Builders of coating, drying and analysis equipment need to cut a process chamber off from its pump, many times an hour and without an operator. We need an air-operated right-angle vacuum valve for small-flange pipework. It must shut by itself when air or power fails, in any mounting position, and show from outside whether it is open. Nothing in the gas path may shed grease or trap gas. Process vapours must not settle inside, so the valve needs its own heating. When open it should throttle the pump as little as the room allows. The pipework stays in place during service.

The maker is a vacuum components firm with CNC turning and milling, precision welding, clean assembly and helium leak testing. Its suppliers offer castings, forgings, extrusions, sheet metal, mouldings, springs, bellows, rubber parts, heat treatment, coatings and catalogue fittings.

| Item | Target or limit |
|---|---|
| Volume | 3,000 a year |
| Ports | two, ISO 2861 KF40, at 90°; each face 65 mm from the other port's axis |
| Overall length, open or shut | 185 mm at most |
| Room each side of the plane through both port axes | 40 mm; 60 mm on the air hose side |
| Mass | 1.2 kg at most |
| Line pressure | 1e-7 mbar to 5 bar absolute |
| Leak rate, across the shut valve and to outside | under 1e-9 mbar l/s |
| Pressure difference held shut | 2 bar, either way |
| Opens against | 1 bar, either way |
| Air supply | 4.5 to 7 bar gauge, 6 mm hose |
| Closing time | under 1 s |
| Heating | 24 V; body at 60 °C or more in a 20 °C room |
| Bake-out | body 130 °C, drive 100 °C |
| Life before service | 2 million cycles in clean gas |

# The design

**What the pressures ask of the closing force**

A plate closes the axial port from inside the body, and the drive stands opposite that port. Stations below run along the stem from the side port's axis, positive toward the drive.

A sliding shaft seal would carry grease and air into the vacuum at every stroke, which the leak limit and the clean gas path rule out. A metal bellows carries the motion instead, with atmosphere inside it.

The bellows is 42 mm outside and 31 mm inside, so it acts on its mean diameter of 36.5 mm, or 1,046 mm². The plate seal acts on 44.4 mm, or 1,548 mm². The worst case is 5 bar absolute under the plate and 3 bar in the chamber. The lift is 0.5 × 1,548 − 0.3 × 502 − 0.1 × 1,046 = 519 N. The closing force must exceed this with no air supply.

**Springs inside the bellows**

Air in both directions would not shut the valve after a supply failure, so springs close it. The pilot valve that feeds the air port sits outside this product and must vent the port when power fails. Placed behind the piston, the same springs would run from station 59.5 to 127. That is 192 mm from the port face before any cover, over the 185 mm limit. Inside the bellows they use room that is already there.

Two nested springs give 593 N shut and 796 N open. The outer is 29 mm across in 3.6 mm wire, the inner 20 mm in 2.5 mm wire. A single 29 mm spring of that force and rate in 4 mm wire would reach 8 × 796 × 25 / (π × 4³) × 1.24 = 980 MPa. In 4.2 mm wire it would need about 64 mm when solid, and only 54.5 mm is left when open. The nested pair peaks near 910 MPa. Both are valve spring wire, shot-peened for life.

**Stroke and gas path**

A lift of 10 mm already gives a gap round the port edge equal to the 40 mm bore, since π × 40 × 10 = 1,257 mm². I take 13 mm because the open plate still stands in front of the side port. The bellows then works between 62 and 49 mm, against a free length of 61 mm.

In a body as narrow as the 65 mm drive the chamber could be 61 mm wide, and the ring round the 51 mm plate would have only 70% of the port's area. The body is therefore 78 mm square, which stays 1 mm inside the room on each side, and the chamber is 74 mm wide. The ring then has π × (74² − 51²) / 4 = 2,258 mm², or 180%. The wider body costs 0.15 kg.

The chamber narrows to 54 mm at the mouth. The plate still passes, metal remains there for the bonnet seal, and a hooked boring bar reaches the 10 mm behind it. The side port widens to 49 mm inside. The block leaves 26 mm behind the side port's face for the clamp.

**Air piston**

At the open stop under vacuum the piston works against 796 N of springs, 105 N of atmosphere in the bellows and about 90 N of bellows stiffness. That makes about 990 N before friction. A 60 mm bore less the 9.93 mm stem gives 2,750 mm², so 4.5 bar gives 1,238 N. This bore leaves 2.5 mm of wall at the cylinder's flats. Hoop stress at 7 bar is 0.7 × 30 / 2.5 = 8.4 MPa.

The stem's 14 mm shoulder meets the end of the cylinder's guide after 13 mm, so the stop is solid metal and the springs never close up. At 7 bar the piston pulls 1,925 N. In the stem's 4.7 mm thread relief that is 111 MPa, on top of the nut's preload, so the stem is 17-4PH stainless.

**Body and heat**

The body is aluminium 6063-T6, sawn from a hollow profile with a rib for the side port, then turned from three sides. A casting could leak through its pores. The body holds roughly 180 cm³ of metal: 0.48 kg in aluminium, but 1.4 kg in stainless at the same sections, which would break the mass limit. Aluminium also spreads heat from one corner.

A self-limiting 30 W cartridge, 6.5 × 40 mm, sits in a blind bore with 7.1 mm of metal between it and the chamber. With about 0.055 m² of outer surface losing 10 W/m²K, the rise is about 55 K. A screw head laps over the cartridge's rim, and a second screw takes an earth lead.

**Seals and welds on the gas side**

The plate is turned from 316L. Its FKM ring sits in a dovetail, so it stays put when the plate lifts. The 3.53 mm cord stands in a 2.8 mm groove, so squeeze ends at 21% when metal meets metal. Two bleed holes open the groove's corners. The stem thread ends blind in a nose on the plate, so no thread opens into the vacuum.

The bellows is hydroformed from three 0.1 mm plies of 316L. It is laser-welded from the gas side to 0.5 mm lips on the plate and on a 316L flange. Body and cylinder clamp this flange. A 0.2 mm seam between the two housings stays open, so the screws load the flange and not the seam. A groove behind the flange lets the bellows breathe.

**Drive pieces and bought parts**

The cylinder is sawn from square 6061-T6 profile, and its barrel and guide are turned in one chucking so that they share an axis. Hard anodising gives the seals and stem a hard surface to slide on. The piston (6061-T6) and the spring seat (303 stainless) are turned from bar. The cover is moulded in PA6-GF30, with holes over the four main screws so that the drive comes out whole while the body stays in the line.

O-rings, screws, washers, lock nut, heater, hot-surface label and the M5 push-in elbow are bought.

**Assembly**

1. Weld bellows, plate and flange; leak-test them; fit both vacuum seals.
2. Hold the stem by its collar flats. Add seat and springs, then press the cylinder, with the stem seal in it, down over the stem.
3. Fit washer, piston, washer and lock nut. The springs are now captive.
4. Screw the bellows unit onto the stem by the flats on the plate's nose.
5. Insert this drive into the body and tighten four M4 × 40 screws crosswise.
6. Add cover, elbow, heater with its keeper screw, earth screw and label; cycle and leak-test.

**Check against the brief**

| Target | Verdict |
|---|---|
| Volume | not shown: bar, profile and one simple mould suit 3,000 a year, but machine hours and cost are still to be worked out |
| Ports | met: KF40, 90°, both faces at 65 mm |
| Length | met: 152.5 mm shut, 164 mm open, with the stem's tail out |
| Position shown | met: the tail stands 11.5 mm out of the cover when open, 1.5 mm below its face when shut |
| Any mounting position | weight is no obstacle: about 3 N, against at least 65 N of net closing force; for friction see below |
| Side room | met: 39 mm; about 52 mm over the elbow |
| Mass | met: about 1.15 kg |
| Line pressure | 5 bar: met for the body, hoop stress in the chamber wall 0.4 × 37 / 2 = 7.4 MPa, bending in the 3 mm floor under the seat 800 × 14.8 / (π × 74) / (3² / 6) = 34 MPa from the plate and at most 0.4 × 14.8² / 2 / (3² / 6) = 29 MPa from the gas, together 63 MPa against a yield of at least 160 MPa; bellows at 5 bar, and 1e-7 mbar, to be tested |
| Leak rate | to be tested |
| 2 bar held shut | not shown: nominally about 585 N, after the bellows' stretch, against 519 N; springs 11% weak would use up the margin, so their tolerance and relaxation in the heat must be worked out; tightness to be tested |
| Opens against 1 bar | met: 593 + 155 = 748 N before friction, against 1,238 N |
| Air supply | not shown: 1,238 N at 4.5 bar against about 990 N; seal friction and spring tolerance must be shown to fit in the difference |
| Closing time | to be tested; 36 cm³ of air leaves through a 1.5 mm drilling |
| Heating | about 75 °C estimated; to be tested with pipework attached |
| Bake-out | to be tested; FKM seals, a 150 °C elbow and a 172 °C thermal fuse in the heater are chosen for it |
| Life | to be tested |
| Little throttling | open: 74 mm chamber in a 78 mm body, about 32 l/s estimated, but some room is unused; see below |

The weak spots, not all of them settled:

- **Conductance.** I estimate 32 l/s in molecular flow. A plain 40 mm elbow would give about 42. A 61 mm chamber would give 27: taken as an opening, its ring passes 102 l/s and the present one 262, and 1 / (1/27 − 1/102 + 1/262) = 32. More lift would clear the side port further, but each millimetre adds about 23 N to the piston's load, and at 4.5 bar only about 250 N is left for friction. A wider piston would lift more: 21 mm of length and 7.5 mm on each side of the drive are free. It has yet to be worked out against the 50 g of mass left.
- **Seal at the worst pressure.** With 5 against 3 bar, about 65 N stays on the plate seal, an estimated 6% squeeze. That is thin for a vacuum seal and stays open: it calls for stronger springs, and the wider piston to lift them.
- **Closing at 5 bar on both ports.** The bellows lifts with 418 N, which leaves about 165 N to overcome friction and squeeze the seal. Whether that is enough is open until friction is measured; stronger springs would help here too.
- **Air below 4.5 bar.** At 4 bar the piston gives 1,100 N, barely enough to reach the stop.
- **Bellows.** Its estimated column limit is 1.3 bar against the 1 bar it sees under vacuum, and cycling at 5 bar absolute shortens its life. Its maker must calculate both before release; if either falls short, plies or folds must change.

design.py (build123d, millimetres) builds the pieces and their assembly, and ends with product, the parts list, where each made piece names the folder of its shop programs. Its other words: bodies: what moves as one, the first standing still; joins: how the copies of a body hold; joints: a tree, each at 0 in the pose drawn; stops: copies that meet at the end of a range; springs: their two ends; order: each copy with the way it comes from, and how far; show: about six seconds of the product at work; part_of: the larger machine; yearly: how many are made in a year; spec: the ratings, loads, sizes and flows of such a product; harnesses: wires and cables with their ends, holds and runs, cut to length.

FILE: design.py
"""Pneumatic high-vacuum angle valve, DN40 ISO-KF: air opens it, springs shut it, a cartridge warms the body.

Pieces are built with z along the stem and +x toward the side port. Stations count from the side port's axis.
"""
from math import cos, isclose, radians, sin, tan

from build123d import *


# Ports: ISO 2861 KF40
REACH = 65  # from either axis to the other port's face
KF_D, KF_RIM, KF_TAPER = 55, 3, 15
KF_RECESS_D, KF_RECESS = 41.2, 2.5
NECK_D, NECK_R, PORT_D = 44.5, 1.5, 40

# Threads: diameter, pitch
M3, M4, M5, M6 = (3, 0.5), (4, 0.7), (5, 0.8), (6, 1)
TAP_ROOM = 2  # pitches drilled beyond a blind thread
EDGE = 0.3  # edge break
LEAD_IN = 1.2  # length of a chamfer that a seal or spring passes

# Body
SIDE, CORNER_R, BODY_CHAMFER = 65, 5, 0.5  # the side of cylinder and cover
BODY_SIDE = 78  # 1 mm inside the room on each side
BODY_START, BODY_END = -28, 42.5
SEAT, MOUTH, MOUTH_D = -25, 46, 54
CHAMBER_D, CHAMBER_TO, CHAMBER_CONE = 74, 24, 10  # room round the open plate, 180% of a port's area
THROAT_D, THROAT_FROM, THROAT_TO = 49, 38, 15  # the side port widens inside
THROAT_CONE = 4.5
SPIGOT_D, SPIGOT_PLAY = 63, 0.1
BONNET_SEAL, BONNET_GLAND = (54, 2), (60.6, 1.5)  # O-ring bore and cord; diameter and depth of its counterbore
CORNER = 27  # main screws, from both middle planes
HEATER_CORNER = BODY_SIDE / 2 - 5.5  # heater and earth screw, likewise
SCREW_PLACES = [(x, y) for x in (-CORNER, CORNER) for y in (-CORNER, CORNER)]
MAIN_TAP, SMALL_TAP = 11, 9.5  # thread depths
HEATER_AT, EARTH_AT = (-HEATER_CORNER, -HEATER_CORNER), (HEATER_CORNER, -HEATER_CORNER)
KEEPER_AT = (-1 - HEATER_CORNER, 6.5 - HEATER_CORNER)  # a screw whose head laps over the heater's rim
HEATER_D, HEATER_L, HEATER_BORE = 6.5, 40, 41.5
FERRULE_D, FERRULE_L = 4.6, 4  # where the leads leave the heater

# Valve plate and bellows
STROKE = 13
PLATE_D, PLATE_T, PLATE_FLOOR = 51, 6, 3  # the springs stand in a pocket in its back
PLATE_SEAL = (40.87, 3.53)  # AS568-223
GROOVE_MOUTH, GROOVE_DEPTH, GROOVE_ANGLE = 3, 2.8, 66  # standard dovetail for the 3.53 cord
GROOVE_LIP_R, GROOVE_FOOT_R = 0.25, 0.8
BLEED_D, BLEED_OFF = 0.8, 2.4  # a hole into each corner of the dovetail, so that it traps no gas
NOSE_D, NOSE_H, NOSE_FLATS, NOSE_FLATS_L, PLATE_TAP = 12, 9.5, 10, 7, 9  # takes the blind thread and a spanner
BELLOWS_D, BELLOWS_BORE = 42, 31  # 5 bar absolute lifts it with 418 N
BELLOWS_PLY, BELLOWS_PLIES, BELLOWS_FOLDS, BELLOWS_FREE = 0.1, 3, 22, 61  # stands straight under vacuum with no guide
LIP_T, LIP_GAP, LIP_ROOT_D = 0.5, 1.2, 39  # weld lips as wide as the bellows, each set free by a groove
FLANGE_D, FLANGE_T = SPIGOT_D - 0.2, 1.5
STEP_D, STEP_H = 55, 1.3  # carries the bonnet seal, stretched 2%
FLANGE_NECK = STEP_H + LIP_GAP + LIP_T
PLATE_RIM = PLATE_T - LIP_T - LIP_GAP
PLATE_BACK = SEAT + PLATE_T
BELLOWS_L = MOUTH - FLANGE_NECK - PLATE_BACK

# Cylinder
CYLINDER_START = BODY_END + 0.2  # the seam stays open, so that the screws clamp the bellows flange
CYLINDER_END, CYLINDER_R = 73.5, 4
SKIRT_LEAD = 0.4
FLOOR_FRONT, FLOOR_BACK, BORE_D = MOUTH + FLANGE_T, 51, 60
GUIDE_TIP, GUIDE_D, GUIDE_BORE = 27.5, 14, 10
STEM_SEAL, STEM_SEAL_AT = (9.6, 2.4), 46
STEM_GLAND = (14.1, 3.2)  # diameter, width
AIR_AT, AIR_UP = 52, 18  # M5 air port: station, height over the stem
AIR_TAP, AIR_D = 4.7, 1.5
VENT_W, VENT_DEPTH, VENT_D = 3, 1, 1.5  # lets the bellows breathe
VENT_FROM, VENT_TO = 14.5, 29.5
SCREW_HOLE = 4.5

# Piston and stem
PISTON_AT, PISTON_T, PISTON_D, PISTON_BORE = 52.5, 7, BORE_D - 0.5, 6.2  # only its seal touches the barrel
PISTON_SEAL, PISTON_GLAND = (54.5, 3), (54.8, 4)
HUB_SEAL, HUB_GLAND, HUB_SEAL_AT = (6, 1.5), (8.6, 2), 4
WASHER_D, WASHER_BORE, WASHER_T = 12, 6.4, 1.6  # ISO 7089 M6, on both sides of the piston
NUT_H = 6  # ISO 7042 M6; it carries 2200 N at 8 bar
SPOT_D, SPOT_DEPTH = 13, 1  # sinks the front washer
STEM_D, STEM_SEAT_D = GUIDE_BORE - 0.07, PISTON_BORE - 0.04
RELIEF_D, RELIEF_W = 4.7, 2  # behind both threads
UNDERCUT_D = 9.5  # the grinding wheel runs out here
STUD_L, PILOT_L = 7.5, 2.5  # a plain pilot leads the stud into the plate
COLLAR_D, COLLAR_T = 17.5, 4  # carries the springs
COLLAR_FLATS, COLLAR_FLATS_L = 10, 2.5  # a slotted fixture holds them against the nut's torque
TAIL_D, TAIL_START, TAIL_END, TAIL_CONE, TIP_D = 4.5, 71, 86, 1, 3.5  # position indicator
COLLAR_AT = SEAT + PLATE_FLOOR
STOP_AT = GUIDE_TIP - STROKE
SHOULDER_AT = PISTON_AT + SPOT_DEPTH - WASHER_T
NUT_AT = PISTON_AT + PISTON_T + WASHER_T

# Two nested springs, 593 N shut and 796 N open, and their seat
OUTER_D, OUTER_WIRE, OUTER_COILS, OUTER_FREE = 29, 3.6, 10.5, 108
INNER_D, INNER_WIRE, INNER_COILS, INNER_FREE = 20, 2.5, 13, 92
BRIM_AT, BRIM_T = COLLAR_AT + 0.5, 1.5
HUB_D, HUB_H = 21.4, 5.5  # a hub at each end centres the outer spring and carries the inner
HUB_BORE, SOCKET_D, SOCKET = GUIDE_D + 0.1, COLLAR_D + 0.5, COLLAR_AT + COLLAR_T - BRIM_AT
OUTER_AT, INNER_AT = BRIM_AT + BRIM_T, BRIM_AT + HUB_H
OUTER_L, INNER_L = FLOOR_FRONT - OUTER_AT, CYLINDER_START - INNER_AT

# Cover
COVER_H, COVER_R = 14, 1.3
COVER_WALL, COVER_INNER_R, DRAFT = 1.5, 0.5, 1
COVER_SCREWS = [(-18.5, -27.5), (18.5, 27.5)]
WELL_D, WELL_WALL, WELL_HOLE = 6, 1, 3.4  # wells for the cover screws
KEY_HOLE, TAIL_HOLE = 7.2, TAIL_D + 1  # over the main screws and the stem
COVER_DEPTH = COVER_H - COVER_WALL
WELL_FLARE = COVER_DEPTH * tan(radians(DRAFT))

# Push-in elbow, label, earth screw and coiled leads
ELBOW_SWING, HEX_H, ELBOW_H, ELBOW_L, HOSE_D = 49, 3.5, 14.5, 16, 6
ELBOW_THREAD_L = 3.5
GASKET_D, GASKET_BORE, GASKET_T, GASKET_SQUEEZE = 8, 5.1, 0.5, 0.1
LABEL_AT, LABEL_SIDE = -5.5, 23
EARTH_WASHER_T = 1.2
COIL_AT, COIL_LONG, COIL_SHORT, COIL_SLOPE = (-39.5, -HEATER_CORNER, REACH + HEATER_CORNER + 22), 20, 13, 44

UP = (Align.CENTER, Align.CENTER, Align.MIN)
CUT = Mode.SUBTRACT


def section(points, rounded=(), radius=0):
    """Half section of a round piece from (r, z) points, with the named corners rounded."""
    with BuildSketch(Plane.XZ) as sketch:
        Polygon(*points, align=None)
        for corner in rounded:
            fillet(sketch.vertices().sort_by_distance(corner)[0], radius)
    return sketch.sketch


def square(z, radius, inset=0, side=SIDE):
    with BuildSketch(Plane.XY.offset(z)) as sketch:
        RectangleRounded(side - 2 * inset, side - 2 * inset, radius - inset)
    return sketch.sketch


def rod(d, start, end, mode=Mode.ADD):
    with Locations((0, 0, start)):
        Cylinder(d / 2, end - start, align=UP, mode=mode)


def groove(d, start, width):
    """Half section of an outside groove down to diameter d."""
    return section([(d / 2, start), (d, start), (d, start + width), (d / 2, start + width)])


def circles(part, *diameters):
    return part.edges().filter_by(GeomType.CIRCLE).filter_by(lambda edge: any(isclose(2 * edge.radius, d) for d in diameters))


def flats(across, start, length):
    with Locations((0, 0, start)), PolarLocations(across / 2, 2):
        Box(across, 2 * across, length, align=(Align.MIN, Align.CENTER, Align.MIN), mode=CUT)


def tapped(places, thread, depth):
    d, pitch = thread
    with Locations(*places):
        Hole(d / 2, depth)
        Hole((d - pitch) / 2, depth + TAP_ROOM * pitch)


def kf_back(r):
    """Thickness of a KF flange at radius r."""
    return KF_RIM + (KF_D / 2 - r) * tan(radians(KF_TAPER))


def kf_port(length):
    """Flange and neck along z, the face at -REACH."""
    rim, neck = KF_D / 2, NECK_D / 2
    roots = [(neck, kf_back(neck)), (neck, length)]
    with BuildPart() as port:
        revolve(section([(0, 0), (rim - EDGE, 0), (rim, EDGE), (rim, KF_RIM), *roots,
                         (rim - 1, length), (rim - 1, length + 1), (0, length + 1)], roots, NECK_R))
    return Pos(0, 0, -REACH) * port.part


# Turned outlines (r, z), each from its open end
PORT_MOUTH = [(KF_RECESS_D / 2, -REACH), (KF_RECESS_D / 2, KF_RECESS - REACH), (PORT_D / 2, KF_RECESS - REACH)]
THROAT = [(PORT_D / 2, -THROAT_FROM), (THROAT_D / 2, THROAT_CONE - THROAT_FROM), (THROAT_D / 2, -THROAT_TO)]
BONNET = [(BONNET_GLAND[0] / 2, MOUTH), (BONNET_GLAND[0] / 2, MOUTH - BONNET_GLAND[1]), (MOUTH_D / 2, MOUTH - BONNET_GLAND[1])]
CHAMBER = [(MOUTH_D / 2, CHAMBER_TO + CHAMBER_CONE), (CHAMBER_D / 2, CHAMBER_TO), (CHAMBER_D / 2, SEAT), (PORT_D / 2, SEAT)]
SPIGOT_R = (SPIGOT_D - SPIGOT_PLAY) / 2
SPIGOT = [(SPIGOT_R - EDGE, MOUTH), (SPIGOT_R, MOUTH - EDGE), (SPIGOT_R, BODY_END)]


def make_body():
    sideways = Rot(0, -90, 0)
    with BuildPart() as body:
        extrude(square(BODY_START, CORNER_R, side=BODY_SIDE), BODY_END - BODY_START)
        chamfer(body.edges().group_by(Axis.Z)[0], BODY_CHAMFER)
        revolve(section([(0, MOUTH), *SPIGOT, (0, BODY_END)]))
        add(kf_port(REACH + BODY_START))
        add(sideways * kf_port(REACH - BODY_SIDE / 2))
        revolve(section([(0, MOUTH), *BONNET, *CHAMBER, *PORT_MOUTH[::-1], (0, -REACH)]), mode=CUT)
        revolve(sideways * section([(0, -REACH), *PORT_MOUTH, *THROAT, (0, -THROAT_TO)]), Axis.X, mode=CUT)
        tapped([(*at, BODY_END) for at in SCREW_PLACES], M4, MAIN_TAP)
        tapped([(*at, BODY_START) for at in (EARTH_AT, KEEPER_AT)], M4, SMALL_TAP)
        with Locations((*HEATER_AT, BODY_START)):
            Hole(HEATER_D / 2, HEATER_BORE)
    return body.part


GUIDE = [(GUIDE_D / 2 - EDGE, GUIDE_TIP), (GUIDE_D / 2, GUIDE_TIP + LEAD_IN), (GUIDE_D / 2, CYLINDER_START)]
RECESS = [(HUB_D / 2, CYLINDER_START), (HUB_D / 2, FLOOR_FRONT), (SPIGOT_D / 2, FLOOR_FRONT),
          (SPIGOT_D / 2, CYLINDER_START + SKIRT_LEAD), (SPIGOT_D / 2 + SKIRT_LEAD, CYLINDER_START)]
BARREL = [(BORE_D / 2 + 0.5, CYLINDER_END), (BORE_D / 2, CYLINDER_END - LEAD_IN), (BORE_D / 2, FLOOR_BACK)]


def make_cylinder():
    air_port = Plane((-AIR_UP, -SIDE / 2, AIR_AT), z_dir=(0, -1, 0))
    gland_d, gland_w = STEM_GLAND
    with BuildPart() as cylinder:
        extrude(square(CYLINDER_START, CYLINDER_R), CYLINDER_END - CYLINDER_START)
        chamfer(cylinder.edges().filter_by(Plane.XY), EDGE)
        revolve(section(RECESS), mode=CUT)
        revolve(section([(0, GUIDE_TIP), *GUIDE, (0, CYLINDER_START)]))
        revolve(section([(0, CYLINDER_END), *BARREL, (0, FLOOR_BACK)]), mode=CUT)
        rod(GUIDE_BORE, GUIDE_TIP, FLOOR_BACK, CUT)
        chamfer(circles(cylinder, GUIDE_BORE), EDGE)
        rod(gland_d, STEM_SEAL_AT - gland_w / 2, STEM_SEAL_AT + gland_w / 2, CUT)
        with Locations(*SCREW_PLACES):
            rod(SCREW_HOLE, BODY_END, CYLINDER_END, CUT)
        tapped([(*at, CYLINDER_END) for at in COVER_SCREWS], M3, SMALL_TAP)
        tapped([air_port], M5, AIR_TAP)
        with Locations(air_port):
            Hole(AIR_D / 2, SIDE / 4)
        with BuildSketch(Plane.XY.offset(FLOOR_FRONT)):
            SlotCenterPoint(((VENT_FROM + VENT_TO) / 2, 0), (VENT_TO, 0), VENT_W)
        extrude(amount=VENT_DEPTH, mode=CUT)
        with Locations(Plane((0, 0, FLOOR_FRONT), z_dir=(1, 0, 0))):
            rod(VENT_D, VENT_TO, SIDE / 2, CUT)
    return cylinder.part


PLATE_FRONT = [(NOSE_D / 2 - EDGE, -NOSE_H), (NOSE_D / 2, EDGE - NOSE_H), (NOSE_D / 2, 0), (PLATE_D / 2 - EDGE, 0), (PLATE_D / 2, EDGE)]
PLATE_REAR = [(BELLOWS_D / 2, PLATE_T), (BELLOWS_D / 2, PLATE_RIM), (PLATE_D / 2 - EDGE, PLATE_RIM), (PLATE_D / 2, PLATE_RIM - EDGE)]
GROOVE_R = sum(PLATE_SEAL) / 2
BLEEDS = [(GROOVE_R + BLEED_OFF, 0), (BLEED_OFF - GROOVE_R, 0)]
BLEED_DEPTH = GROOVE_DEPTH - GROOVE_FOOT_R


def make_valve_plate():
    mouth = GROOVE_MOUTH / 2
    foot = mouth + GROOVE_DEPTH / tan(radians(GROOVE_ANGLE))
    lips = [(GROOVE_R - mouth, 0), (GROOVE_R + mouth, 0)]
    feet = [(GROOVE_R + foot, GROOVE_DEPTH), (GROOVE_R - foot, GROOVE_DEPTH)]
    with BuildPart() as plate:
        revolve(section([(0, -NOSE_H), *PLATE_FRONT, *PLATE_REAR[::-1], (0, PLATE_T)]))
        revolve(groove(LIP_ROOT_D, PLATE_RIM, LIP_GAP), mode=CUT)
        rod(BELLOWS_BORE, PLATE_FLOOR, PLATE_T, CUT)
        revolve(section(lips + feet, feet, GROOVE_FOOT_R), mode=CUT)
        fillet(circles(plate, *(2 * r for r, _ in lips)), GROOVE_LIP_R)
        with Locations(*BLEEDS):
            Hole(BLEED_D / 2, BLEED_DEPTH)
        flats(NOSE_FLATS, -NOSE_H, NOSE_FLATS_L)
        tapped([(0, 0, PLATE_FLOOR)], M6, PLATE_TAP)
    return plate.part


FLANGE_OUTLINE = [(BELLOWS_D / 2, -FLANGE_NECK), (BELLOWS_D / 2, -STEP_H), (STEP_D / 2, -STEP_H), (STEP_D / 2, 0), (FLANGE_D / 2, 0)]


def make_bellows_flange():
    with BuildPart() as flange:
        revolve(section([(0, -FLANGE_NECK), *FLANGE_OUTLINE, (FLANGE_D / 2, FLANGE_T), (0, FLANGE_T)]))
        chamfer(circles(flange, FLANGE_D).sort_by(Axis.Z)[-1], EDGE)
        revolve(groove(LIP_ROOT_D, LIP_T - FLANGE_NECK, LIP_GAP), mode=CUT)
        Hole(BELLOWS_BORE / 2)
    return flange.part


STUD_START = COLLAR_AT - STUD_L
STEM_START = STUD_START - PILOT_L
THREAD_LEAD = (M6[0] - RELIEF_D) / 2
STEM_STUD = [(RELIEF_D / 2 - 1, STEM_START), (RELIEF_D / 2, STEM_START + 1), (RELIEF_D / 2, STUD_START - THREAD_LEAD),
             (M6[0] / 2, STUD_START), (M6[0] / 2, COLLAR_AT), (COLLAR_D / 2 - EDGE, COLLAR_AT), (COLLAR_D / 2, COLLAR_AT + EDGE)]
STEM_TAIL = [(TIP_D / 2, TAIL_END), (TAIL_D / 2, TAIL_END - TAIL_CONE), (TAIL_D / 2, TAIL_START),
             (M6[0] / 2, TAIL_START - 1), (M6[0] / 2, NUT_AT - RELIEF_W),
             (STEM_SEAT_D / 2, NUT_AT - RELIEF_W - EDGE), (STEM_SEAT_D / 2, SHOULDER_AT),
             (STEM_D / 2 - EDGE, SHOULDER_AT), (STEM_D / 2, SHOULDER_AT - LEAD_IN)]
STEM_STOP = [(GUIDE_D / 2 - EDGE, STOP_AT), (GUIDE_D / 2, STOP_AT - LEAD_IN),
             (GUIDE_D / 2, COLLAR_AT + COLLAR_T), (COLLAR_D / 2, COLLAR_AT + COLLAR_T)]


def make_stem():
    with BuildPart() as stem:
        revolve(section([(0, TAIL_END), *STEM_TAIL, (STEM_D / 2, STOP_AT), *STEM_STOP, *STEM_STUD[::-1], (0, STEM_START)]))
        for d, start in ((RELIEF_D, COLLAR_AT - RELIEF_W), (UNDERCUT_D, STOP_AT), (RELIEF_D, NUT_AT - RELIEF_W)):
            revolve(groove(d, start, RELIEF_W), mode=CUT)
        flats(COLLAR_FLATS, COLLAR_AT, COLLAR_FLATS_L)
    return stem.part


def make_piston():
    with BuildPart() as piston:
        rod(PISTON_D, 0, PISTON_T)
        rod(SPOT_D, 0, SPOT_DEPTH, CUT)
        Hole(PISTON_BORE / 2)
        chamfer(circles(piston, PISTON_D, PISTON_BORE), EDGE)
        revolve(groove(PISTON_GLAND[0], (PISTON_T - PISTON_GLAND[1]) / 2, PISTON_GLAND[1]), mode=CUT)
        rod(HUB_GLAND[0], HUB_SEAL_AT - HUB_GLAND[1] / 2, HUB_SEAL_AT + HUB_GLAND[1] / 2, CUT)
    return piston.part


SEAT_OUTLINE = [(HUB_D / 2 - EDGE, HUB_H), (HUB_D / 2, HUB_H - LEAD_IN), (HUB_D / 2, BRIM_T), (OUTER_D / 2, BRIM_T)]


def make_spring_seat():
    with BuildPart() as seat:
        revolve(section([(0, HUB_H), *SEAT_OUTLINE, (OUTER_D / 2, 0), (0, 0)]))
        rod(SOCKET_D, 0, SOCKET, CUT)
        Hole(HUB_BORE / 2)
        chamfer(circles(seat, HUB_BORE).sort_by(Axis.Z)[0], EDGE)
    return seat.part


def cover_hollow():
    """The room under the cover, round the two screw wells."""
    with BuildPart() as hollow:
        extrude(square(0, CYLINDER_R, COVER_WALL), COVER_DEPTH, taper=DRAFT)
        with Locations(*COVER_SCREWS):
            Cone(WELL_D / 2 + WELL_WALL, WELL_D / 2 + WELL_WALL + WELL_FLARE, COVER_DEPTH, align=UP, mode=CUT)
        fillet(hollow.edges().group_by(Axis.Z)[-1], COVER_INNER_R)
    return hollow.part


def make_cover():
    with BuildPart() as cover:
        extrude(square(0, CYLINDER_R), COVER_H, taper=DRAFT)
        fillet(cover.edges().group_by(Axis.Z)[-1], COVER_R)
        add(cover_hollow(), mode=CUT)
        with Locations(*[(*at, COVER_WALL) for at in COVER_SCREWS]):
            Cone(WELL_D / 2, WELL_D / 2 + WELL_FLARE, COVER_DEPTH, align=UP, mode=CUT)
            Hole(WELL_HOLE / 2)
        with Locations(*SCREW_PLACES):
            Hole(KEY_HOLE / 2)
        Hole(TAIL_HOLE / 2)
    return cover.part


def make_tube(outside, bore, length):
    with BuildPart() as tube:
        rod(outside, 0, length)
        Hole(bore / 2)
    return tube.part


def make_bellows():
    return make_tube(BELLOWS_D, BELLOWS_BORE, BELLOWS_L)  # the room that its folds take; it ends at a crest


def make_outer_spring():
    return make_tube(OUTER_D, OUTER_D - 2 * OUTER_WIRE, OUTER_L)  # the room that its coils take


def make_inner_spring():
    return make_tube(INNER_D, INNER_D - 2 * INNER_WIRE, INNER_L)  # the room that its coils take


def make_ring(bore, cord):
    with BuildPart() as ring:
        Torus((bore + cord) / 2, cord / 2)
    return ring.part


def make_lock_nut():
    with BuildPart() as nut:
        with BuildSketch():
            RegularPolygon(5, 6, major_radius=False)
        extrude(amount=4.5)
        rod(9, 4.5, NUT_H)
        Hole(M6[0] / 2)
    return nut.part


def make_main_screw():
    with BuildPart() as screw:
        rod(7, 0, 4)
        chamfer(screw.edges().sort_by(Axis.Z)[-1], EDGE)
        rod(M4[0], -40, 0)
        with BuildSketch(Plane.XY.offset(4)):
            RegularPolygon(1.5, 6, major_radius=False)
        extrude(amount=-2.2, mode=CUT)
    return screw.part


def make_pan_screw(d, length, head_d, head_h):
    with BuildPart() as screw:
        rod(head_d, 0, head_h)
        fillet(screw.edges().sort_by(Axis.Z)[-1], head_h / 3)
        rod(d, -length, 0)
        with Locations((0, 0, head_h)), PolarLocations(0, 2, angular_range=180):
            Box(d, d / 4, head_h, mode=CUT)
    return screw.part


def make_heater():
    with BuildPart() as heater:
        rod(HEATER_D - 0.04, 0, HEATER_L)
        rod(FERRULE_D, -FERRULE_L, 0)
        fillet(heater.edges().sort_by(Axis.Z)[0], 1)
    return heater.part


def make_elbow_stud():
    with BuildPart() as stud:
        with BuildSketch(Plane.XY.offset(GASKET_T)):
            RegularPolygon(5, 6, major_radius=False)
        extrude(amount=HEX_H - GASKET_T)
        Cone(5 + HEX_H, 5, HEX_H, align=UP, mode=Mode.INTERSECT)
        rod(M5[0], -ELBOW_THREAD_L, GASKET_T)
        rod(5, HEX_H, 7)
        rod(5.8, 7, 8)  # the elbow swivels behind this barb
        Hole(1.25)
    return stud.part


def make_elbow():
    with BuildPart() as elbow:
        revolve(section([(0, HEX_H), (4.8, HEX_H), (4.8, 8.5), (4.3, 9), (4.3, 10), (3.6, 10.5),
                         (3.6, ELBOW_H + 3.6), (0, ELBOW_H + 3.6)], [(3.6, ELBOW_H + 3.6)], 3))
        with Locations(Location((0, 0, ELBOW_H), (0, 90, 0))):
            rod(6.8, 0, 6.5)
            rod(10.5, 6.5, ELBOW_L)
            rod(HOSE_D, 7.5, ELBOW_L, CUT)
            rod(3, -1.5, 7.5, CUT)
            add(Pos(0, 0, ELBOW_L) * make_release_collar(), mode=CUT)
        add(make_elbow_stud(), mode=CUT)
        rod(2.5, HEX_H, ELBOW_H, CUT)
    return elbow.part


def make_release_collar():
    with BuildPart() as collar:
        rod(10.5, 1, 2.6)
        fillet(collar.edges().filter_by(GeomType.CIRCLE), 0.5)
        rod(7.6, -2, 1)
        rod(8.4, -3, -2)
        Hole(HOSE_D / 2)
    return collar.part


def make_label():
    with BuildPart() as label:
        with BuildSketch() as outline:
            Triangle(a=LABEL_SIDE, b=LABEL_SIDE, c=LABEL_SIDE, rotation=-90)
            fillet(outline.vertices(), 0.5)
        extrude(amount=0.15)
    return label.part


def point(station, at=(0, 0)):
    """A place in the product, which stands on its side port."""
    return [station, at[1], REACH - at[0]]


def place(station, at=(0, 0), way=1):
    return Location(tuple(point(station, at)), (0, 90 * way, 0))


def coil(turns, step, lean):
    """Points along a heater lead, coiled by hand above the port; each turn steps aside and leans further."""
    points = []
    for angle in range(0, round(360 * turns), 20):
        turn = angle / 360
        middle = Vector(COIL_AT) + Vector(step) * turn + (0, step[1] / 2, 0)
        loop = Pos(middle) * Rot(0, COIL_SLOPE + lean * turn / 6, 0) * Rot(lean * turn, 0, 0)
        points.append((loop * Pos(-COIL_LONG * sin(radians(angle)), 0, -COIL_SHORT * cos(radians(angle)))).position)
    return points


AIR_PORT = Location((AIR_AT, -SIDE / 2, REACH + AIR_UP), (90, 0, 0))
ELBOW = AIR_PORT * Rot(0, 0, -ELBOW_SWING)
HOSE_MOUTH = ELBOW * Location((ELBOW_L, 0, ELBOW_H), (0, 90, 0))

if __name__ == "__main__":
    main_screw, pan_m3, pan_m4 = make_main_screw(), make_pan_screw(3, 8, 5.6, 2.4), make_pan_screw(4, 8, 8, 3.1)
    washer = make_tube(WASHER_D, WASHER_BORE, WASHER_T)
    assembly = Compound(children=[
        place(0) * make_body(),  # Body-1
        place(0) * make_cylinder(),  # Cylinder-1
        place(CYLINDER_END) * make_cover(),  # Cover-1
        place(SEAT) * make_valve_plate(),  # Valve plate-1
        place(PLATE_BACK) * make_bellows(),  # Bellows-1
        place(MOUTH) * make_bellows_flange(),  # Bellows flange-1
        place(0) * make_stem(),  # Stem-1
        place(BRIM_AT) * make_spring_seat(),  # Spring seat-1
        place(OUTER_AT) * make_outer_spring(),  # Outer spring-1
        place(INNER_AT) * make_inner_spring(),  # Inner spring-1
        place(PISTON_AT) * make_piston(),  # Piston-1
        *[place(at) * washer for at in (SHOULDER_AT, NUT_AT - WASHER_T)],  # Piston washer
        place(NUT_AT) * make_lock_nut(),  # Piston nut-1
        place(SEAT + GROOVE_DEPTH / 2) * make_ring(*PLATE_SEAL),  # Plate seal-1
        place(MOUTH - BONNET_GLAND[1] / 2) * make_ring(*BONNET_SEAL),  # Bonnet seal-1
        place(STEM_SEAL_AT) * make_ring(*STEM_SEAL),  # Stem seal-1
        place(PISTON_AT + PISTON_T / 2) * make_ring(*PISTON_SEAL),  # Piston seal-1
        place(PISTON_AT + HUB_SEAL_AT) * make_ring(*HUB_SEAL),  # Hub seal-1
        *[place(CYLINDER_END, at) * main_screw for at in SCREW_PLACES],  # Main screw
        *[place(CYLINDER_END + COVER_WALL, at) * pan_m3 for at in COVER_SCREWS],  # Cover screw
        AIR_PORT * make_tube(GASKET_D, GASKET_BORE, GASKET_T + GASKET_SQUEEZE),  # Port gasket-1
        AIR_PORT * make_elbow_stud(),  # Elbow stud-1
        ELBOW * make_elbow(),  # Elbow-1
        HOSE_MOUTH * make_release_collar(),  # Release collar-1
        place(BODY_START, HEATER_AT) * make_heater(),  # Heater-1
        place(BODY_START, KEEPER_AT, -1) * pan_m4,  # Keeper screw-1
        place(BODY_START, EARTH_AT, -1) * make_tube(7, 4.1, EARTH_WASHER_T),  # Earth washer-1
        place(BODY_START - EARTH_WASHER_T, EARTH_AT, -1) * pan_m4,  # Earth screw-1
        Location((LABEL_AT, 0, REACH + BODY_SIDE / 2)) * make_label(),  # Label-1
    ])

FITTING = "push-in swivel elbow M5 for 6 mm hose, 10 bar, 150 C"
IN_VACUUM = ["Body-1", "Valve plate-1", "Bellows-1", "Bellows flange-1", "Plate seal-1", "Bonnet seal-1"]
BACK, FRONT = [1, 0, 0], [-1, 0, 0]  # toward the cover, toward the axial port

PLUS_LEAD, MINUS_LEAD = coil(2.7, (0.2, -2.5, 0.8), -6), coil(3.6, (-2.2, 2.5, 0.8), -34)

product = {
    "name": "Pneumatic angle valve DN40 ISO-KF, heated",
    "yearly": 3000,
    "part_of": "vacuum line",  # in use it hangs in its two flange clamps
    "pieces": {
        "Body": {"folder": "body", "material": "aluminium 6063-T6", "finish": "aluminium"},
        "Cylinder": {"folder": "cylinder", "material": "aluminium 6061-T6", "finish": "dark grey anodised"},
        "Cover": {"folder": "cover", "material": "PA6-GF30", "finish": "black plastic"},
        "Valve plate": {"folder": "valve_plate", "material": "stainless steel 316L", "finish": "stainless steel", "threads": [
            {"male": False, "d": M6[0], "pitch": M6[1], "from": [0, 0, PLATE_FLOOR], "to": [0, 0, PLATE_FLOOR - PLATE_TAP]}]},
        "Bellows": {"folder": "bellows", "material": "stainless steel 316L", "finish": "stainless steel"},
        "Bellows flange": {"folder": "bellows_flange", "material": "stainless steel 316L", "finish": "stainless steel"},
        "Stem": {"folder": "stem", "material": "stainless steel 17-4PH", "finish": "stainless steel", "threads": [
            {"male": True, "d": M6[0], "pitch": M6[1], "from": [0, 0, STUD_START], "to": [0, 0, COLLAR_AT - RELIEF_W]},
            {"male": True, "d": M6[0], "pitch": M6[1], "from": [0, 0, NUT_AT], "to": [0, 0, TAIL_START - 1]}]},
        "Spring seat": {"folder": "spring_seat", "material": "stainless steel 303", "finish": "stainless steel"},
        "Outer spring": {"folder": "outer_spring", "material": "spring steel", "finish": "blackened steel"},  # valve spring wire VDSiCr
        "Inner spring": {"folder": "inner_spring", "material": "spring steel", "finish": "blackened steel"},  # valve spring wire VDSiCr
        "Piston": {"folder": "piston", "material": "aluminium 6061-T6", "finish": "aluminium"},
        "Piston washer": {"bought": "ISO7089 M6"},
        "Piston nut": {"bought": "all-metal lock nut ISO 7042 M6, class 8", "material": "bolt steel 23MnB4", "finish": "zinc steel", "threads": [
            {"male": False, "d": M6[0], "pitch": M6[1], "from": [0, 0, 0], "to": [0, 0, NUT_H]}]},
        **{name: {"bought": f"ORING {bore}x{cord}", "material": "rubber FKM"} for name, (bore, cord) in {
            "Plate seal": PLATE_SEAL, "Bonnet seal": BONNET_SEAL, "Stem seal": STEM_SEAL,
            "Piston seal": PISTON_SEAL, "Hub seal": HUB_SEAL}.items()},
        "Main screw": {"bought": "ISO4762 M4x40", "material": "stainless steel 304", "finish": "stainless steel"},
        "Cover screw": {"bought": "ISO7045 M3x8"},
        "Port gasket": {"bought": "sealing washer M5", "material": "rubber FKM", "finish": "black rubber"},  # on a steel core
        "Elbow stud": {"bought": FITTING, "material": "brass C360", "finish": "nickel", "threads": [
            {"male": True, "d": M5[0], "pitch": M5[1], "from": [0, 0, 0], "to": [0, 0, -ELBOW_THREAD_L]}]},
        "Elbow": {"bought": FITTING, "material": "PPSU", "finish": "black plastic"},
        "Release collar": {"bought": FITTING, "material": "PPSU", "finish": "#2458d0 plastic"},
        "Heater": {"bought": "PTC cartridge heater 6.5 x 40, 24 V 30 W, self-limiting at 100 C, with 172 C thermal fuse and silicone leads",
                   "material": "stainless steel 304", "finish": "stainless steel", "grams": 8},
        "Keeper screw": {"bought": "ISO7045 M4x8", "material": "stainless steel 304", "finish": "stainless steel"},
        "Earth washer": {"bought": "lock washer DIN 7980 M4", "material": "stainless steel 304", "finish": "stainless steel"},
        "Earth screw": {"bought": "ISO7045 M4x8", "finish": "blackened steel"},
        "Label": {"bought": "self-adhesive hot-surface label ISO 7010 W017", "material": "PET", "finish": "#f0cc10 plastic"},
    },
    "bodies": {
        "housing": ["Body-1"],
        "poppet": ["Stem-1", "Valve plate-1", "Plate seal-1", "Spring seat-1", "Piston-1", "Piston seal-1", "Hub seal-1",
                   "Piston washer-1", "Piston washer-2", "Piston nut-1"],
    },
    "joins": [
        ["Bellows-1", "Bellows flange-1", "weld"],  # by laser from the vacuum side, round the rim of the lip
        ["Elbow-1", "Elbow stud-1", "snap"],
        ["Release collar-1", "Elbow-1", "snap"],
        ["Label-1", "Body-1", "glue"],
        ["Stem-1", "Valve plate-1", "glue"],  # screwed; here and on the three screws below the glue is a releasable thread locker
        ["Keeper screw-1", "Body-1", "glue"],
        ["Cover screw-1", "Cylinder-1", "glue"],
        ["Cover screw-2", "Cylinder-1", "glue"],
    ],
    "joints": [{"name": "lift", "type": "slide", "on": "housing", "moves": "poppet", "at": point(GUIDE_TIP), "axis": BACK, "range": [0, STROKE]}],
    "stops": [{"joint": "lift", "at": 0, "between": ["Valve plate-1", "Body-1"]},
              {"joint": "lift", "at": STROKE, "between": ["Stem-1", "Cylinder-1"]}],
    "springs": [{"copy": "Outer spring-1", "from": ["housing", point(FLOOR_FRONT)], "to": ["poppet", point(OUTER_AT)]},
                {"copy": "Inner spring-1", "from": ["housing", point(CYLINDER_START)], "to": ["poppet", point(INNER_AT)]},
                {"copy": "Bellows-1", "from": ["housing", point(MOUTH - FLANGE_NECK)], "to": ["poppet", point(PLATE_BACK)]}],  # welded to the plate's lip as to the flange's
    "harnesses": [{
        "name": "Heater leads",  # they come on the heater; switch and supply fuse belong to the tool that feeds them
        "ends": {"heater": {"on": "Heater-1", "by": "lead", "at": point(BODY_START - FERRULE_L, HEATER_AT), "out": FRONT, "row": [0, 1, 0], "pitch": 2},
                 "plus": {"by": "open", "at": PLUS_LEAD[-1], "out": PLUS_LEAD[-2] - PLUS_LEAD[-1]},
                 "minus": {"by": "open", "at": MINUS_LEAD[-1], "out": MINUS_LEAD[-2] - MINUS_LEAD[-1]}},
        "runs": [{"via": ["heater", 0, *PLUS_LEAD[:-1], "plus"], "dressed": True},
                 {"via": ["heater", 0, *MINUS_LEAD[:-1], "minus"], "dressed": True}],
        "wires": [["+24V", "heater.1", "plus.1", "AWG20 red silicone", 1.25], ["0V", "heater.2", "minus.1", "AWG20 red silicone", 1.25]],
    }],
    "order": [
        {"group": "bellows unit", "steps": [
            {"put": ["Bellows flange-1"]},
            {"put": ["Bellows-1"], "from": FRONT, "travel": 10},
            {"put": ["Valve plate-1"], "from": FRONT, "travel": 10},
            {"put": ["Bonnet seal-1"], "from": FRONT, "travel": 90},
            {"put": ["Plate seal-1"], "from": FRONT, "travel": 20}]},
        {"group": "cylinder", "steps": [
            {"put": ["Cylinder-1"]},
            {"put": ["Stem seal-1"], "from": BACK, "travel": 35}]},  # PFPE grease on guide, barrel, actuator seals and springs
        {"group": "piston", "steps": [
            {"put": ["Piston-1"]},
            {"put": ["Piston seal-1", "Hub seal-1"], "from": BACK, "travel": 10}]},
        {"group": "actuator", "steps": [
            {"put": ["Stem-1"]},
            {"put": ["Spring seat-1"], "from": BACK, "travel": 115},
            {"put": ["Inner spring-1", "Outer spring-1"], "from": BACK, "travel": 115},
            {"put": ["@cylinder"], "from": BACK, "travel": 65},  # a fixture holds the collar's flats, and the springs down, until the nut is on
            {"put": ["Piston washer-1"], "from": BACK, "travel": 40},
            {"put": ["@piston"], "from": BACK, "travel": 40},
            {"put": ["Piston washer-2"], "from": BACK, "travel": 30},
            {"put": ["Piston nut-1"], "from": BACK, "travel": 30},  # 7 N m, with a deep socket
            {"put": ["@bellows unit"], "from": FRONT, "travel": 85}]},  # 3 N m on the plate's flats; the flange turns freely with it
        {"put": ["Body-1"]},
        {"put": ["@actuator"], "from": BACK, "travel": 90},
        {"put": [f"Main screw-{n}" for n in (1, 2, 3, 4)], "from": BACK, "travel": 55},  # crosswise to 1.7 N m
        {"put": ["Cover-1"], "from": BACK, "travel": 20},
        {"put": ["Cover screw-1", "Cover screw-2"], "from": BACK, "travel": 25},
        {"put": ["Port gasket-1"], "from": [0, -1, 0], "travel": 10},
        {"put": ["Elbow stud-1", "Elbow-1", "Release collar-1"], "from": [0, -1, 0], "travel": 10},
        {"put": ["Heater-1"], "from": FRONT, "travel": 80},
        {"put": ["Earth washer-1"], "from": FRONT, "travel": 45},
        {"put": ["Keeper screw-1", "Earth screw-1"], "from": FRONT, "travel": 50},
        {"put": ["Label-1"], "from": [0, 0, 1], "travel": 10},
    ],
    "show": [{"move": {"lift": lift}, "seconds": seconds} for lift, seconds in
             [(STROKE, 1.2), (STROKE, 0.8), (0, 0.5), (0, 0.5)] * 2],
    "spec": {
        "mates": [["Body-1", "KF40 flange", point(-REACH), FRONT], ["Body-1", "KF40 flange", [0, 0, 0], [0, 0, -1]], ["Cylinder-1", "M5"]],
        "vacuum": IN_VACUUM, "wetted": IN_VACUUM,
        "mbar": 1e-8, "bar": 4, "volts": 24, "watts": 30, "grams": 1150,  # 5 bar absolute
        "bake_c": 150, "range_c": [0, 120],  # the body is baked; the actuator stays within the range
        "hot": {"Heater-1": 100},
        # It holds 2 bar the opening way, up to 5 against 3 bar absolute (520 N); the bore is the gap at the open plate
        "flows": [{"of": "nitrogen", "bar": 2, "in": point(5 - REACH), "out": [0, 0, 5], "open": {"lift": STROKE}, "shut": {"lift": 0}, "bore": 12},
                  {"of": "air", "bar": 8, "in": (HOSE_MOUTH * Pos(0, 0, -5)).position, "out": point(FLOOR_BACK + 0.7, (-AIR_UP, -20)), "bore": 1}],
        "work": [{"drive": "lift", "by": "fluid", "out": "lift", "travel": STROKE, "newtons": 155, "rated": 1100}],  # 4 bar of air against 1 bar on the plate
        "loads": [{"in": "Body-1", "bar": 4}, {"in": "Cylinder-1", "bar": 8}],
    },
}
